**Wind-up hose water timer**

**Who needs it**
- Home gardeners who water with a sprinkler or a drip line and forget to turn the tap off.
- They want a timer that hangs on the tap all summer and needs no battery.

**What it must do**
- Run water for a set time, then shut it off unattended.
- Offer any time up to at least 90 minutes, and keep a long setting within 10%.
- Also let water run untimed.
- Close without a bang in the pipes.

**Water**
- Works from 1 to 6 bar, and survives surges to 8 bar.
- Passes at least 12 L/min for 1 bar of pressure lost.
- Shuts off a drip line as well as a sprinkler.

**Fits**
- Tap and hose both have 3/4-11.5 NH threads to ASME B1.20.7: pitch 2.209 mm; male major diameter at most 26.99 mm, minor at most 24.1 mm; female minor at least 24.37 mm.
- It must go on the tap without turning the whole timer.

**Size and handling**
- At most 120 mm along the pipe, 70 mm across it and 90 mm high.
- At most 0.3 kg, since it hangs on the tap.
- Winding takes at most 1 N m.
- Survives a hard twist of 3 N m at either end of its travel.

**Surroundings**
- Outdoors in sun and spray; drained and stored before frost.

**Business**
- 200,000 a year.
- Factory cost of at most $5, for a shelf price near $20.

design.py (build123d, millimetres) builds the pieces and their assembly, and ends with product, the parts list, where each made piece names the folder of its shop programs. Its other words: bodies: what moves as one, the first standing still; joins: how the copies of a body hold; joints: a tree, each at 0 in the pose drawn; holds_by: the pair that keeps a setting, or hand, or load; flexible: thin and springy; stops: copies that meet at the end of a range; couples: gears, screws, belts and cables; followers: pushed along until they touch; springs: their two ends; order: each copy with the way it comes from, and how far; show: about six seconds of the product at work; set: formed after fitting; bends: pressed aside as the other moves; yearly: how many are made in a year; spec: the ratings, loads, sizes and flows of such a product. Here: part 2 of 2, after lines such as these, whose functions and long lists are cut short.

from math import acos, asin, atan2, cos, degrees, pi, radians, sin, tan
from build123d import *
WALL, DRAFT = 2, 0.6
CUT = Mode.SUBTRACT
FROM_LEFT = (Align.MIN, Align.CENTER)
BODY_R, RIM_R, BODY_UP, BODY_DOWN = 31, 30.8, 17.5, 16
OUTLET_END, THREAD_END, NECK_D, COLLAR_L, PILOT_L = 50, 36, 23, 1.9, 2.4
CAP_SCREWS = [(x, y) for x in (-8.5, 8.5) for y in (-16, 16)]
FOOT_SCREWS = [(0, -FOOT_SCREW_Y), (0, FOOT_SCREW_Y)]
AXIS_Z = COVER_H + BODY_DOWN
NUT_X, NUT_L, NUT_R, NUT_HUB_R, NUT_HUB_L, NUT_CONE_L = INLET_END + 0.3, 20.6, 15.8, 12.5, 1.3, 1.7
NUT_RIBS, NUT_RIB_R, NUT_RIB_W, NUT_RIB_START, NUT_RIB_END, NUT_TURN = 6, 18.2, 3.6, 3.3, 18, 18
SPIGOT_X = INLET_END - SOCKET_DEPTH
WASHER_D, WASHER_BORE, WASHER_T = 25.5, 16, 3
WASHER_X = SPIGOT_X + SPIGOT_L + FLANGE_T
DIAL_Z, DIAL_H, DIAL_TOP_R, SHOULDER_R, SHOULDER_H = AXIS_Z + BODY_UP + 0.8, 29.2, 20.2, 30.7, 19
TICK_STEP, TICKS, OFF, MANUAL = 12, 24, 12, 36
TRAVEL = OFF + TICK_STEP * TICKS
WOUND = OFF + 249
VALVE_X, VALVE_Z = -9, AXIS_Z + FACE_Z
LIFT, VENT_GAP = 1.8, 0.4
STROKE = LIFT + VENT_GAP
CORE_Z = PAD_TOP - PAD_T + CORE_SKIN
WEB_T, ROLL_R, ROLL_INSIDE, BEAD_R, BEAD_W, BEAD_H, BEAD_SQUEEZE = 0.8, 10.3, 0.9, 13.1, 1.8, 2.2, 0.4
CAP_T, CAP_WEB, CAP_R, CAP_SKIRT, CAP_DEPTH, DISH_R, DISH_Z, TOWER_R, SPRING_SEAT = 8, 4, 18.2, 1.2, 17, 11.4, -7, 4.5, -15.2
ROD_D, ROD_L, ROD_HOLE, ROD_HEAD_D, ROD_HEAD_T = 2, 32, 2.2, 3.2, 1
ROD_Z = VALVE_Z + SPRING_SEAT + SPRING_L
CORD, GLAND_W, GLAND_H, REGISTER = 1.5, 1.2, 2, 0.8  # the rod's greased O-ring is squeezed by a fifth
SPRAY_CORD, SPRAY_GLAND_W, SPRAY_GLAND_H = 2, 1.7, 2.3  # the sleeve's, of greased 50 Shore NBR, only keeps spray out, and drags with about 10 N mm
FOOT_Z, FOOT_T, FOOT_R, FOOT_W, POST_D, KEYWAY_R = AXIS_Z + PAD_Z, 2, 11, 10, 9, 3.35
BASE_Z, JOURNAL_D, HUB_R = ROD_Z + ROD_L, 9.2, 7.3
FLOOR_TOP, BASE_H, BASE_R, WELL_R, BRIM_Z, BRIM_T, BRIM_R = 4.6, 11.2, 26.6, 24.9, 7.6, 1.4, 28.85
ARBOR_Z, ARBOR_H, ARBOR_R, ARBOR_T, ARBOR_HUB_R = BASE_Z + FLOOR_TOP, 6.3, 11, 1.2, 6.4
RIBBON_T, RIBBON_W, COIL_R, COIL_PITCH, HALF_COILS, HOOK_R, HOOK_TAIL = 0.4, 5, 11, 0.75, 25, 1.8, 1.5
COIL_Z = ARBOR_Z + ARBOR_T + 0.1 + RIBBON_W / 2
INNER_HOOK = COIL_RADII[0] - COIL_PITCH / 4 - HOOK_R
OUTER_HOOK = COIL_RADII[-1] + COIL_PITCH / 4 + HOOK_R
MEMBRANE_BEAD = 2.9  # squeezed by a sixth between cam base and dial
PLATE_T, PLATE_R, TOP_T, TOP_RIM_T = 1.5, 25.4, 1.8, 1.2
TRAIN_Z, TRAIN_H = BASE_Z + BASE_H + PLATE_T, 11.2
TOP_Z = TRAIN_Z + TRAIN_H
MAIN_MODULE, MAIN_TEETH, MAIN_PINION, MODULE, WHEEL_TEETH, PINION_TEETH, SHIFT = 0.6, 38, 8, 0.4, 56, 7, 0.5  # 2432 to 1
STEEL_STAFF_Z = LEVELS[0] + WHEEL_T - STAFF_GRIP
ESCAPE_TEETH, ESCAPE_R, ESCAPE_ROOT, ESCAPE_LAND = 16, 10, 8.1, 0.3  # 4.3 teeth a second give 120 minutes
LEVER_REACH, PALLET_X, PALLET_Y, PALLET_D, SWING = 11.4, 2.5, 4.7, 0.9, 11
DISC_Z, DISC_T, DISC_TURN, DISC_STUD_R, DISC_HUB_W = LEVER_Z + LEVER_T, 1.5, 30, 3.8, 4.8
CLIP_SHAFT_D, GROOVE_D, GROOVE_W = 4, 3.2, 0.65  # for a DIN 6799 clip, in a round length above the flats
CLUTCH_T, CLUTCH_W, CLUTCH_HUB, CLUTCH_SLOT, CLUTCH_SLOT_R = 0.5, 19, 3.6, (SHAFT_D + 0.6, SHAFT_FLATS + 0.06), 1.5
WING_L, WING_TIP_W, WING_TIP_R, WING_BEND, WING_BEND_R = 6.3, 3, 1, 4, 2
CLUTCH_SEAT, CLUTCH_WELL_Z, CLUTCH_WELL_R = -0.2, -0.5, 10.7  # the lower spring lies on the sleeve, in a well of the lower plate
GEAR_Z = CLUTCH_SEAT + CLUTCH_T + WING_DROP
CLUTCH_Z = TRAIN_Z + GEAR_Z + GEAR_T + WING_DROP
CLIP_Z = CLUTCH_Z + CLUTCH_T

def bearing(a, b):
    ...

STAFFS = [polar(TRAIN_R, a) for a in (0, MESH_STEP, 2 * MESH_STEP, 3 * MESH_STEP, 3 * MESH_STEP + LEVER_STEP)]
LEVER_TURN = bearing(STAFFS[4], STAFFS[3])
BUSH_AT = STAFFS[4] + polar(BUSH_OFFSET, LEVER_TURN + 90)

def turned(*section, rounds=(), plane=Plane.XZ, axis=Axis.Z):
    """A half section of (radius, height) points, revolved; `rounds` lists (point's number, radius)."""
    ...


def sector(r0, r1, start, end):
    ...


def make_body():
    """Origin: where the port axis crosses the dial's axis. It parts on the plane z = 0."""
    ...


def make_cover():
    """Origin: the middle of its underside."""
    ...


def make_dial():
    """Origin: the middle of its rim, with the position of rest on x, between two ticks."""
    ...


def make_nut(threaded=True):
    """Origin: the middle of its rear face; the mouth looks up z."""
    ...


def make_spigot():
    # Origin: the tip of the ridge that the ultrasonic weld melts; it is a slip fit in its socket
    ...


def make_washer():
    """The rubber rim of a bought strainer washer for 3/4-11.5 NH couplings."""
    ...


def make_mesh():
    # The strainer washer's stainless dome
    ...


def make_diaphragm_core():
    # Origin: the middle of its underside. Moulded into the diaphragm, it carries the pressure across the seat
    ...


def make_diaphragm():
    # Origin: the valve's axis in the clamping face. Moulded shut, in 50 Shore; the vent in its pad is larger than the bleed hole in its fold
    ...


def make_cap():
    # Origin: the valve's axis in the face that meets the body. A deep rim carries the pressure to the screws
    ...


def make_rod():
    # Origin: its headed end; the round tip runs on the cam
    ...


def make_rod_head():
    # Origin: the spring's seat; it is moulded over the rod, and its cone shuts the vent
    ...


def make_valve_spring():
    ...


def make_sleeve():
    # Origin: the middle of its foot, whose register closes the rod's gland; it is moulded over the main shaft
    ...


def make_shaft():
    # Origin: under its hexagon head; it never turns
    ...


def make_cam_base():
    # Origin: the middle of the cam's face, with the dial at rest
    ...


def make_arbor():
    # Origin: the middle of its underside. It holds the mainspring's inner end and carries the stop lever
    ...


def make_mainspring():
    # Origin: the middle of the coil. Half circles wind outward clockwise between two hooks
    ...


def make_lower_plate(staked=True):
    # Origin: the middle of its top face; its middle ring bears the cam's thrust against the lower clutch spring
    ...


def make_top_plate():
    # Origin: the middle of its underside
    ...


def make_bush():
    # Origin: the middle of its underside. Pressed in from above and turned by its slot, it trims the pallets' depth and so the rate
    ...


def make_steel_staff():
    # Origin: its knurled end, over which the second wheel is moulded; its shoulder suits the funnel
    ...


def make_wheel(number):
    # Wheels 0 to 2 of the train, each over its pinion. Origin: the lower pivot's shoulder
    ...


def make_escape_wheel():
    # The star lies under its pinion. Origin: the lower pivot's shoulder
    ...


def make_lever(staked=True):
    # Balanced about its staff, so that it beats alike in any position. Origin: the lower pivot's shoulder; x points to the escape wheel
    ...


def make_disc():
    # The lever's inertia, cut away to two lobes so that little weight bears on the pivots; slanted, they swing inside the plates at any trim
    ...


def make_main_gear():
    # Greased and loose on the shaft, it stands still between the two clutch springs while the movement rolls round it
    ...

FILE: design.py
def make_clutch_spring():
    # Origin: under its middle, which is keyed on the shaft's flats; two tapered wings press on the main gear's rim
    with BuildPart() as wing:
        with BuildSketch(Plane.XZ):
            with Locations((CLUTCH_HUB, -WING_BEND_R)):
                add(sector(WING_BEND_R, WING_BEND_R + CLUTCH_T, 90 - WING_BEND, 90))
        extrude(amount=CLUTCH_W / 2, both=True)
        with BuildSketch(Pos(CLUTCH_HUB, 0, -WING_BEND_R) * Rot(0, WING_BEND, 0) * Pos(0, 0, WING_BEND_R)) as leaf:
            Polygon((0, -CLUTCH_W / 2), (WING_L, -WING_TIP_W / 2), (WING_L, WING_TIP_W / 2), (0, CLUTCH_W / 2), align=None)
            fillet(leaf.vertices().sort_by(Axis.X)[-2:], WING_TIP_R)
        extrude(amount=CLUTCH_T)
    with BuildPart() as spring:
        with BuildSketch():
            Rectangle(CLUTCH_W, 2 * CLUTCH_HUB)
            RectangleRounded(*CLUTCH_SLOT, CLUTCH_SLOT_R, mode=CUT)
        extrude(amount=CLUTCH_T)
        with PolarLocations(0, 2, 90):
            add(wing.part)
    return spring.part


def make_membrane():
    # Origin: the middle of its bead. It keeps spray out of the movement and breathes by its folds
    skirt, crown = BASE_R + 0.5, 19.2
    folds = [(20 - 2.5 * k, crown + 1.2 * (k % 2)) for k in range(7)]
    with BuildPart() as membrane:
        with BuildSketch(Plane.XZ):
            with BuildLine():
                Polyline((skirt, 0), (skirt - 0.2, 11.2), (PLATE_R + 0.2, crown - 4.3), (PLATE_R - 4.4, crown), *folds, (0, crown))
                offset(amount=WEB_T, side=Side.RIGHT)
            make_face()
            with Locations(((BASE_R + BODY_R - WALL) / 2, 0)):
                Circle(MEMBRANE_BEAD / 2)
        revolve(axis=Axis.Z)
    return membrane.part


def make_screw(d, length, head_d, head_h):
    """A bought pan-head tapping screw."""
    with BuildPart() as screw:
        add(turned((0, -length), (0.1 * d, -length), (d / 2, 0.8 * d - length), (d / 2, 0), (head_d / 2, 0), (head_d / 2, 0.58 * head_h), (0.33 * head_d, head_h), (0, head_h)))
        with BuildSketch(Plane.XY.offset(head_h)):
            Rectangle(d, 0.2 * d)
            Rectangle(0.2 * d, d)
        extrude(amount=-head_h / 2, mode=CUT)
    return screw.part


def make_o_ring(bore, cord):
    with BuildPart() as ring:
        Torus((bore + cord) / 2, cord / 2)
    return ring.part


def make_clip():
    """A bought DIN 6799 E-clip."""
    with BuildPart() as clip:
        with BuildSketch():
            Circle(3.5)
            Circle(GROOVE_D / 2, mode=CUT)
            Rectangle(3.5, 2.7, align=FROM_LEFT, mode=CUT)
        extrude(amount=0.6)
    return clip.part


# The train stands in mesh, with a tooth of the escape wheel against a pallet
TURNS = [LEVER_TURN + 189.1]
for k in (3, 2, 1, 0):
    line = bearing(STAFFS[k - 1] if k else Vector(), STAFFS[k])
    teeth, leaves = (WHEEL_TEETH, PINION_TEETH) if k else (MAIN_TEETH, MAIN_PINION)
    TURNS.insert(0, line + (line + 180 + 180 / leaves - TURNS[0]) * leaves / teeth)

HEAD = Rot(0, 0, -WOUND)  # the push rod holds it at the top of its end float
VALVE = Pos(VALVE_X, 0, VALVE_Z)
INLET = Pos(0, 0, AXIS_Z) * Rot(0, 90, 0)
PLACES = [HEAD * Pos(p.X, p.Y, TRAIN_Z) * Rot(0, 0, a) for p, a in zip(STAFFS, [*TURNS[1:], LEVER_TURN])]

if __name__ == "__main__":
    long_screw, short_screw = make_screw(2.9, 16, 5.5, 2.4), make_screw(2.9, 9.5, 5.5, 2.4)
    assembly = Compound(children=[
        Pos(0, 0, AXIS_Z) * make_body(),  # Body-1
        Location() * make_cover(),  # Bottom cover-1
        HEAD * Pos(0, 0, DIAL_Z) * make_dial(),  # Dial-1
        INLET * Pos(0, 0, NUT_X) * Rot(0, 0, NUT_TURN) * make_nut(),  # Swivel nut-1
        INLET * Pos(0, 0, SPIGOT_X) * make_spigot(),  # Inlet spigot-1
        INLET * Pos(0, 0, WASHER_X) * make_washer(),  # Strainer washer-1
        INLET * Pos(0, 0, WASHER_X) * make_mesh(),  # Strainer mesh-1
        VALVE * make_diaphragm(),  # Diaphragm-1
        VALVE * Pos(0, 0, CORE_Z) * make_diaphragm_core(),  # Diaphragm core-1
        VALVE * make_cap(),  # Valve cap-1
        VALVE * Pos(0, 0, SPRING_SEAT) * make_valve_spring(),  # Valve spring-1
        Pos(VALVE_X, 0, ROD_Z) * make_rod(),  # Push rod-1
        Pos(VALVE_X, 0, ROD_Z) * make_rod_head(),  # Rod head-1
        Pos(VALVE_X, 0, FOOT_Z - REGISTER - GLAND_H / 2) * make_o_ring(ROD_D, CORD),  # Rod O-ring-1
        Pos(0, 0, FOOT_Z) * make_sleeve(),  # Shaft sleeve-1
        Pos(0, 0, FOOT_Z) * make_shaft(),  # Main shaft-1
        Pos(0, 0, BASE_Z + SPRAY_CORD / 2) * make_o_ring(POST_D, SPRAY_CORD),  # Sleeve O-ring-1
        HEAD * Pos(0, 0, BASE_Z) * make_cam_base(),  # Cam base-1
        Pos(0, 0, ARBOR_Z) * make_arbor(),  # Spring arbor-1
        Pos(0, 0, COIL_Z) * make_mainspring(),  # Mainspring-1
        HEAD * Pos(0, 0, TRAIN_Z) * make_lower_plate(),  # Lower plate-1
        HEAD * Pos(0, 0, TRAIN_Z + GEAR_Z) * Rot(0, 0, TURNS[0]) * make_main_gear(),  # Main gear-1
        Pos(0, 0, CLUTCH_Z) * make_clutch_spring(),  # Clutch spring-1
        Pos(0, 0, TRAIN_Z + CLUTCH_SEAT + CLUTCH_T) * Rot(180, 0, 0) * make_clutch_spring(),  # Clutch spring-2
        Pos(0, 0, CLIP_Z) * make_clip(),  # Clutch clip-1
        PLACES[0] * make_wheel(0),  # Second wheel-1
        PLACES[0] * Pos(0, 0, STEEL_STAFF_Z) * make_steel_staff(),  # Second wheel staff-1
        PLACES[1] * make_wheel(1),  # Third wheel-1
        PLACES[2] * make_wheel(2),  # Fourth wheel-1
        PLACES[3] * make_escape_wheel(),  # Escape wheel-1
        PLACES[4] * make_lever(),  # Escape lever-1
        PLACES[4] * Pos(0, 0, DISC_Z) * Rot(0, 0, DISC_TURN) * make_disc(),  # Inertia disc-1
        HEAD * Pos(0, 0, TOP_Z) * make_top_plate(),  # Top plate-1
        HEAD * Pos(BUSH_AT.X, BUSH_AT.Y, TOP_Z) * Rot(0, 0, LEVER_TURN) * make_bush(),  # Eccentric bearing-1
        Pos(0, 0, BASE_Z + BRIM_Z + BRIM_T + MEMBRANE_BEAD / 2) * make_membrane(),  # Breathing membrane-1
        *[VALVE * Pos(x, y, -CAP_T) * Rot(180, 0, 0) * long_screw for x, y in CAP_SCREWS],  # Cap screw
        *[Pos(x, y, FOOT_Z + FOOT_T) * short_screw for x, y in FOOT_SCREWS],  # Sleeve screw
        Pos(0, 0, VALVE_Z - CAP_DEPTH - WALL) * Rot(180, 0, 0) * short_screw,  # Cover screw-1
    ])

UP, DOWN, OUT = [0, 0, 1], [0, 0, -1], [1, 0, 0]
BLACK, YELLOW, WHITE = "#2b272b plastic", "#ffb02e plastic", "white plastic"
STRAINER = "hose strainer washer 3/4 inch, EPDM with stainless mesh"
STAFF_NAMES = ["second", "third", "fourth", "escape", "lever"]

product = {
    "name": "Wind-up hose water timer",
    "yearly": 200000,
    "pieces": {
        "Body": {"folder": "body", "material": "ABS", "finish": BLACK},
        "Bottom cover": {"folder": "bottom_cover", "material": "ASA", "finish": YELLOW},
        "Dial": {"folder": "dial", "material": "ASA", "finish": YELLOW},
        "Swivel nut": {"folder": "swivel_nut", "material": "ABS", "finish": BLACK},
        "Inlet spigot": {"folder": "inlet_spigot", "material": "ABS", "finish": BLACK},
        "Diaphragm": {"folder": "diaphragm", "material": "rubber EPDM", "finish": "black rubber"},
        "Diaphragm core": {"folder": "diaphragm_core", "material": "stainless steel 304", "finish": "stainless steel"},
        "Valve cap": {"folder": "valve_cap", "material": "PA6-GF30", "finish": BLACK},
        "Valve spring": {"folder": "valve_spring", "material": "stainless steel 304", "finish": "stainless steel"},
        "Push rod": {"folder": "push_rod", "material": "stainless steel 304", "finish": "stainless steel"},
        "Rod head": {"folder": "rod_head", "material": "acetal (POM)", "finish": WHITE},
        "Shaft sleeve": {"folder": "shaft_sleeve", "material": "PBT-GF30", "finish": "grey plastic"},
        "Main shaft": {"folder": "main_shaft", "material": "stainless steel 304", "finish": "stainless steel"},
        "Cam base": {"folder": "cam_base", "material": "acetal (POM)", "finish": WHITE},
        "Spring arbor": {"folder": "spring_arbor", "material": "PA6-GF30", "finish": WHITE},
        "Mainspring": {"folder": "mainspring", "material": "stainless spring steel 301", "finish": "stainless steel", "flexible": True},
        "Lower plate": {"folder": "lower_plate", "material": "PBT-GF30", "finish": "grey plastic", "set": True},
        "Top plate": {"folder": "top_plate", "material": "ABS", "finish": "grey plastic"},
        "Main gear": {"folder": "main_gear", "material": "sintered steel", "finish": "blackened steel"},
        "Clutch spring": {"folder": "clutch_spring", "material": "stainless spring steel 301", "finish": "stainless steel", "flexible": True},
        "Second wheel": {"folder": "second_wheel", "material": "PA6-GF30", "finish": WHITE},
        "Second wheel staff": {"folder": "second_wheel_staff", "material": "stainless steel 304", "finish": "stainless steel"},
        "Third wheel": {"folder": "third_wheel", "material": "acetal (POM)", "finish": WHITE},
        "Fourth wheel": {"folder": "fourth_wheel", "material": "acetal (POM)", "finish": WHITE},
        "Escape wheel": {"folder": "escape_wheel", "material": "acetal (POM)", "finish": WHITE},
        "Escape lever": {"folder": "escape_lever", "material": "PA6", "finish": WHITE, "set": True},
        "Inertia disc": {"folder": "inertia_disc", "material": "steel DC01", "finish": "zinc steel"},
        "Eccentric bearing": {"folder": "eccentric_bearing", "material": "acetal (POM)", "finish": WHITE},
        "Breathing membrane": {"folder": "breathing_membrane", "material": "silicone", "finish": "grey rubber"},
        "Strainer washer": {"bought": STRAINER, "material": "rubber EPDM", "finish": "black rubber", "grams": 1.1},
        "Strainer mesh": {"bought": STRAINER, "material": "stainless steel 304", "finish": "stainless steel", "grams": 0.3},
        "Rod O-ring": {"bought": "ORING 2x1.5", "material": "rubber EPDM"},
        "Sleeve O-ring": {"bought": "ORING 9x2", "material": "rubber NBR"},
        "Clutch clip": {"bought": "DIN6799 3.2"},
        "Cap screw": {"bought": "TAPPING 2.9x16", "material": "stainless steel 304"},
        "Sleeve screw": {"bought": "TAPPING 2.9x9.5", "material": "stainless steel 304"},
        "Cover screw": {"bought": "TAPPING 2.9x9.5", "material": "stainless steel 304"},
    },
    "bodies": {
        "frame": ["Body-1"],
        "head": ["Dial-1", "Cam base-1", "Lower plate-1", "Top plate-1", "Eccentric bearing-1", "Breathing membrane-1"],
        "arbor": ["Spring arbor-1"],
        "main gear": ["Main gear-1"],
        "second": ["Second wheel-1", "Second wheel staff-1"],
        "third": ["Third wheel-1"],
        "fourth": ["Fourth wheel-1"],
        "escape": ["Escape wheel-1"],
        "lever": ["Escape lever-1", "Inertia disc-1"],
        "rod": ["Push rod-1", "Rod head-1"],
        "diaphragm": ["Diaphragm-1", "Diaphragm core-1"],
        "nut": ["Swivel nut-1", "Strainer washer-1", "Strainer mesh-1"],
    },
    "joins": [
        ["Inlet spigot-1", "Body-1", "weld"],  # ultrasonic; the spigot stands on its ridge, and sinks by that much as it melts
        ["Diaphragm-1", "Diaphragm core-1", "overmould"],
        ["Rod head-1", "Push rod-1", "overmould"],
        ["Shaft sleeve-1", "Main shaft-1", "overmould"],
        ["Second wheel-1", "Second wheel staff-1", "overmould"],
        ["Escape lever-1", "Inertia disc-1", "stake"],
        ["Lower plate-1", "Top plate-1", "stake"],
        ["Eccentric bearing-1", "Top plate-1", "press"],
        ["Breathing membrane-1", "Cam base-1", "press"],  # a rubber bead, stretched on and then pinched by the dial
        ["Dial-1", "Cam base-1", "snap"],
    ],
    "joints": [
        # The clutch holds the main gear, and the train then lets the dial creep back; it stays put only at rest and at manual
        {"name": "dial", "type": "hinge", "on": "frame", "moves": "head", "at": [0, 0, BASE_Z], "axis": UP, "range": [WOUND - TRAVEL, WOUND + MANUAL], "holds_by": ["Clutch spring-1", "Main gear-1"]},
        {"name": "arbor", "type": "hinge", "on": "frame", "moves": "arbor", "at": [0, 0, ARBOR_Z], "axis": UP, "range": [0, MANUAL]},
        {"name": "main gear", "type": "hinge", "on": "head", "moves": "main gear", "at": [0, 0, TRAIN_Z + GEAR_Z], "axis": UP},
        *[{"name": name, "type": "hinge", "on": "head", "moves": name, "at": place.position, "axis": UP} for name, place in zip(STAFF_NAMES[:4], PLACES)],
        {"name": "lever", "type": "hinge", "on": "head", "moves": "lever", "at": PLACES[4].position, "axis": UP, "range": [-SWING, SWING], "holds_by": "load"},
        {"name": "rod", "type": "slide", "on": "frame", "moves": "rod", "at": [VALVE_X, 0, FOOT_Z], "axis": UP, "range": [0, STROKE]},
        # Water lifts only the diaphragm's pad; its rim stays clamped and its fold rolls
        {"name": "diaphragm", "type": "slide", "on": "frame", "moves": "diaphragm", "at": VALVE.position, "axis": UP, "range": [-LIFT, 0], "holds_by": "load"},
        {"name": "nut", "type": "hinge", "on": "frame", "moves": "nut", "at": [NUT_X, 0, AXIS_Z], "axis": OUT},
    ],
    "stops": [
        {"joint": "dial", "at": WOUND - TRAVEL, "between": ["Cam base-1", "Body-1"]},
        {"joint": "dial", "at": WOUND + MANUAL, "between": ["Cam base-1", "Body-1"]},
        {"joint": "arbor", "at": 0, "between": ["Spring arbor-1", "Shaft sleeve-1"]},
        {"joint": "lever", "at": -SWING, "between": ["Inertia disc-1", "Top plate-1"]},
        {"joint": "lever", "at": SWING, "between": ["Inertia disc-1", "Top plate-1"]},
        {"joint": "diaphragm", "at": -LIFT, "between": ["Diaphragm-1", "Valve cap-1"]},
        {"joint": "diaphragm", "at": 0, "between": ["Diaphragm-1", "Body-1"]},
    ],
    "couples": [
        {"follows": "fourth", "drive": "escape", "ratio": -PINION_TEETH / WHEEL_TEETH, "between": ["Fourth wheel-1", "Escape wheel-1"]},
        {"follows": "third", "drive": "fourth", "ratio": -PINION_TEETH / WHEEL_TEETH, "between": ["Third wheel-1", "Fourth wheel-1"]},
        {"follows": "second", "drive": "third", "ratio": -PINION_TEETH / WHEEL_TEETH, "between": ["Second wheel-1", "Third wheel-1"]},
        {"follows": "main gear", "drive": "second", "ratio": -MAIN_PINION / MAIN_TEETH, "between": ["Main gear-1", "Second wheel-1"]},
    ],
    "followers": [
        {"joint": "escape", "between": ["Escape wheel-1", "Escape lever-1"], "toward": -1, "runs_on": 360 / ESCAPE_TEETH},
        {"joint": "arbor", "between": ["Spring arbor-1", "Cam base-1"], "toward": -1},
        {"joint": "rod", "between": ["Push rod-1", "Cam base-1"], "toward": 1},
        {"joint": "diaphragm", "between": ["Diaphragm-1", "Rod head-1"], "toward": -1},
    ],
    "bends": [["Diaphragm-1", "Valve cap-1"]],
    "springs": [
        {"copy": "Valve spring-1", "from": ["frame", [VALVE_X, 0, VALVE_Z + SPRING_SEAT]], "to": ["rod", [VALVE_X, 0, ROD_Z]]},
        {"copy": "Mainspring-1", "from": ["arbor", [INNER_HOOK - HOOK_R, -HOOK_TAIL, COIL_Z]], "to": ["head", [-OUTER_HOOK - HOOK_R, -HOOK_TAIL, COIL_Z]]},
    ],
    "order": [  # sleeve, diaphragm, rod head and second wheel are moulded on their inserts, not pushed on
        {"put": ["Body-1"]},
        {"group": "inlet", "steps": [{"put": ["Swivel nut-1"]}, {"put": ["Inlet spigot-1"], "from": OUT, "travel": 30}]},
        {"put": ["@inlet"], "from": OUT, "travel": 20},
        {"put": ["Rod O-ring-1"], "from": UP, "travel": 20},
        {"group": "sleeve", "steps": [{"put": ["Main shaft-1"]}, {"put": ["Shaft sleeve-1"], "from": UP, "travel": 30}]},
        {"put": ["@sleeve"], "from": UP, "travel": 20},
        {"put": ["Sleeve screw-1", "Sleeve screw-2"], "from": UP, "travel": 30},
        {"group": "diaphragm", "steps": [{"put": ["Diaphragm core-1"]}, {"put": ["Diaphragm-1"], "from": DOWN, "travel": 8}]},
        {"put": ["@diaphragm"], "from": DOWN, "travel": 20},
        {"group": "rod", "steps": [{"put": ["Push rod-1"]}, {"put": ["Rod head-1"], "from": DOWN, "travel": 5}]},
        {"put": ["@rod"], "from": DOWN, "travel": 35},
        {"put": ["Valve spring-1"], "from": DOWN, "travel": 20},
        {"put": ["Valve cap-1"], "from": DOWN, "travel": 20},
        {"put": [f"Cap screw-{k}" for k in range(1, 5)], "from": DOWN, "travel": 30},
        {"put": ["Sleeve O-ring-1"], "from": UP, "travel": 30},
        # The head is built at rest, where the stop lever holds the spring, which goes in from a winder; it is wound afterwards
        *[{"put": [copy], "from": UP, "travel": 30} for copy in ("Cam base-1", "Spring arbor-1", "Mainspring-1", "Lower plate-1", "Clutch spring-2", "Main gear-1", "Clutch spring-1")],
        {"put": ["Clutch clip-1"], "from": [-1, 0, 0], "travel": 35},
        {"group": "lever", "steps": [{"put": ["Escape lever-1"]}, {"put": ["Inertia disc-1"], "from": UP, "travel": 8}]},
        {"group": "second", "steps": [{"put": ["Second wheel staff-1"]}, {"put": ["Second wheel-1"], "from": DOWN, "travel": 6}]},
        *[{"put": [copy], "from": UP, "travel": 20} for copy in ("Escape wheel-1", "@lever", "@second", "Third wheel-1", "Fourth wheel-1")],
        {"group": "top", "steps": [{"put": ["Top plate-1"]}, {"put": ["Eccentric bearing-1"], "from": UP, "travel": 8}]},
        {"put": ["@top"], "from": UP, "travel": 10},
        {"put": ["Breathing membrane-1"], "from": UP, "travel": 25},
        {"put": ["Dial-1"], "from": UP, "travel": 30},
        {"put": ["Bottom cover-1"], "from": DOWN, "travel": 20},
        {"put": ["Cover screw-1"], "from": DOWN, "travel": 15},
        {"put": ["Strainer washer-1", "Strainer mesh-1"], "from": OUT, "travel": 20},
    ],
    "show": [
        {"move": {"nut": 360}, "seconds": 0.8},
        {"move": {"dial": WOUND - TRAVEL}, "seconds": 0.5},
        *[{"move": {"dial": WOUND - TRAVEL + TRAVEL * k / 12, "lever": SWING * (-1) ** k}, "seconds": 0.25, "steady": True} for k in range(1, 13)],
        {"move": {"dial": WOUND + MANUAL, "lever": 0}, "seconds": 0.6},
        {"move": {"dial": 0}, "seconds": 1.1},
    ],
    "spec": {
        "size": [OUTLET_END + NUT_X + NUT_L, 2 * BODY_R, DIAL_Z + DIAL_H],
        "mates": [["Body-1", "3/4-11.5 NH"], ["Swivel nut-1", "3/4-11.5 NH"]],
        "work": [{"drive": "dial", "by": "hand", "out": "rod", "travel": STROKE}],
        "loads": [{"in": "Body-1", "bar": 6}, {"in": "Valve cap-1", "bar": 6}, {"joint": "dial", "newton_metres": 3}],  # a hand's full twist against the end stop
        "flows": [{"of": "water", "bar": 6, "in": [NUT_X + NUT_L - 2, 0, AXIS_Z + WASHER_BORE / 2], "out": [2 - OUTLET_END, 0, AXIS_Z], "open": {"dial": 0, "diaphragm": -LIFT}, "shut": {"dial": WOUND}}],
    },
}
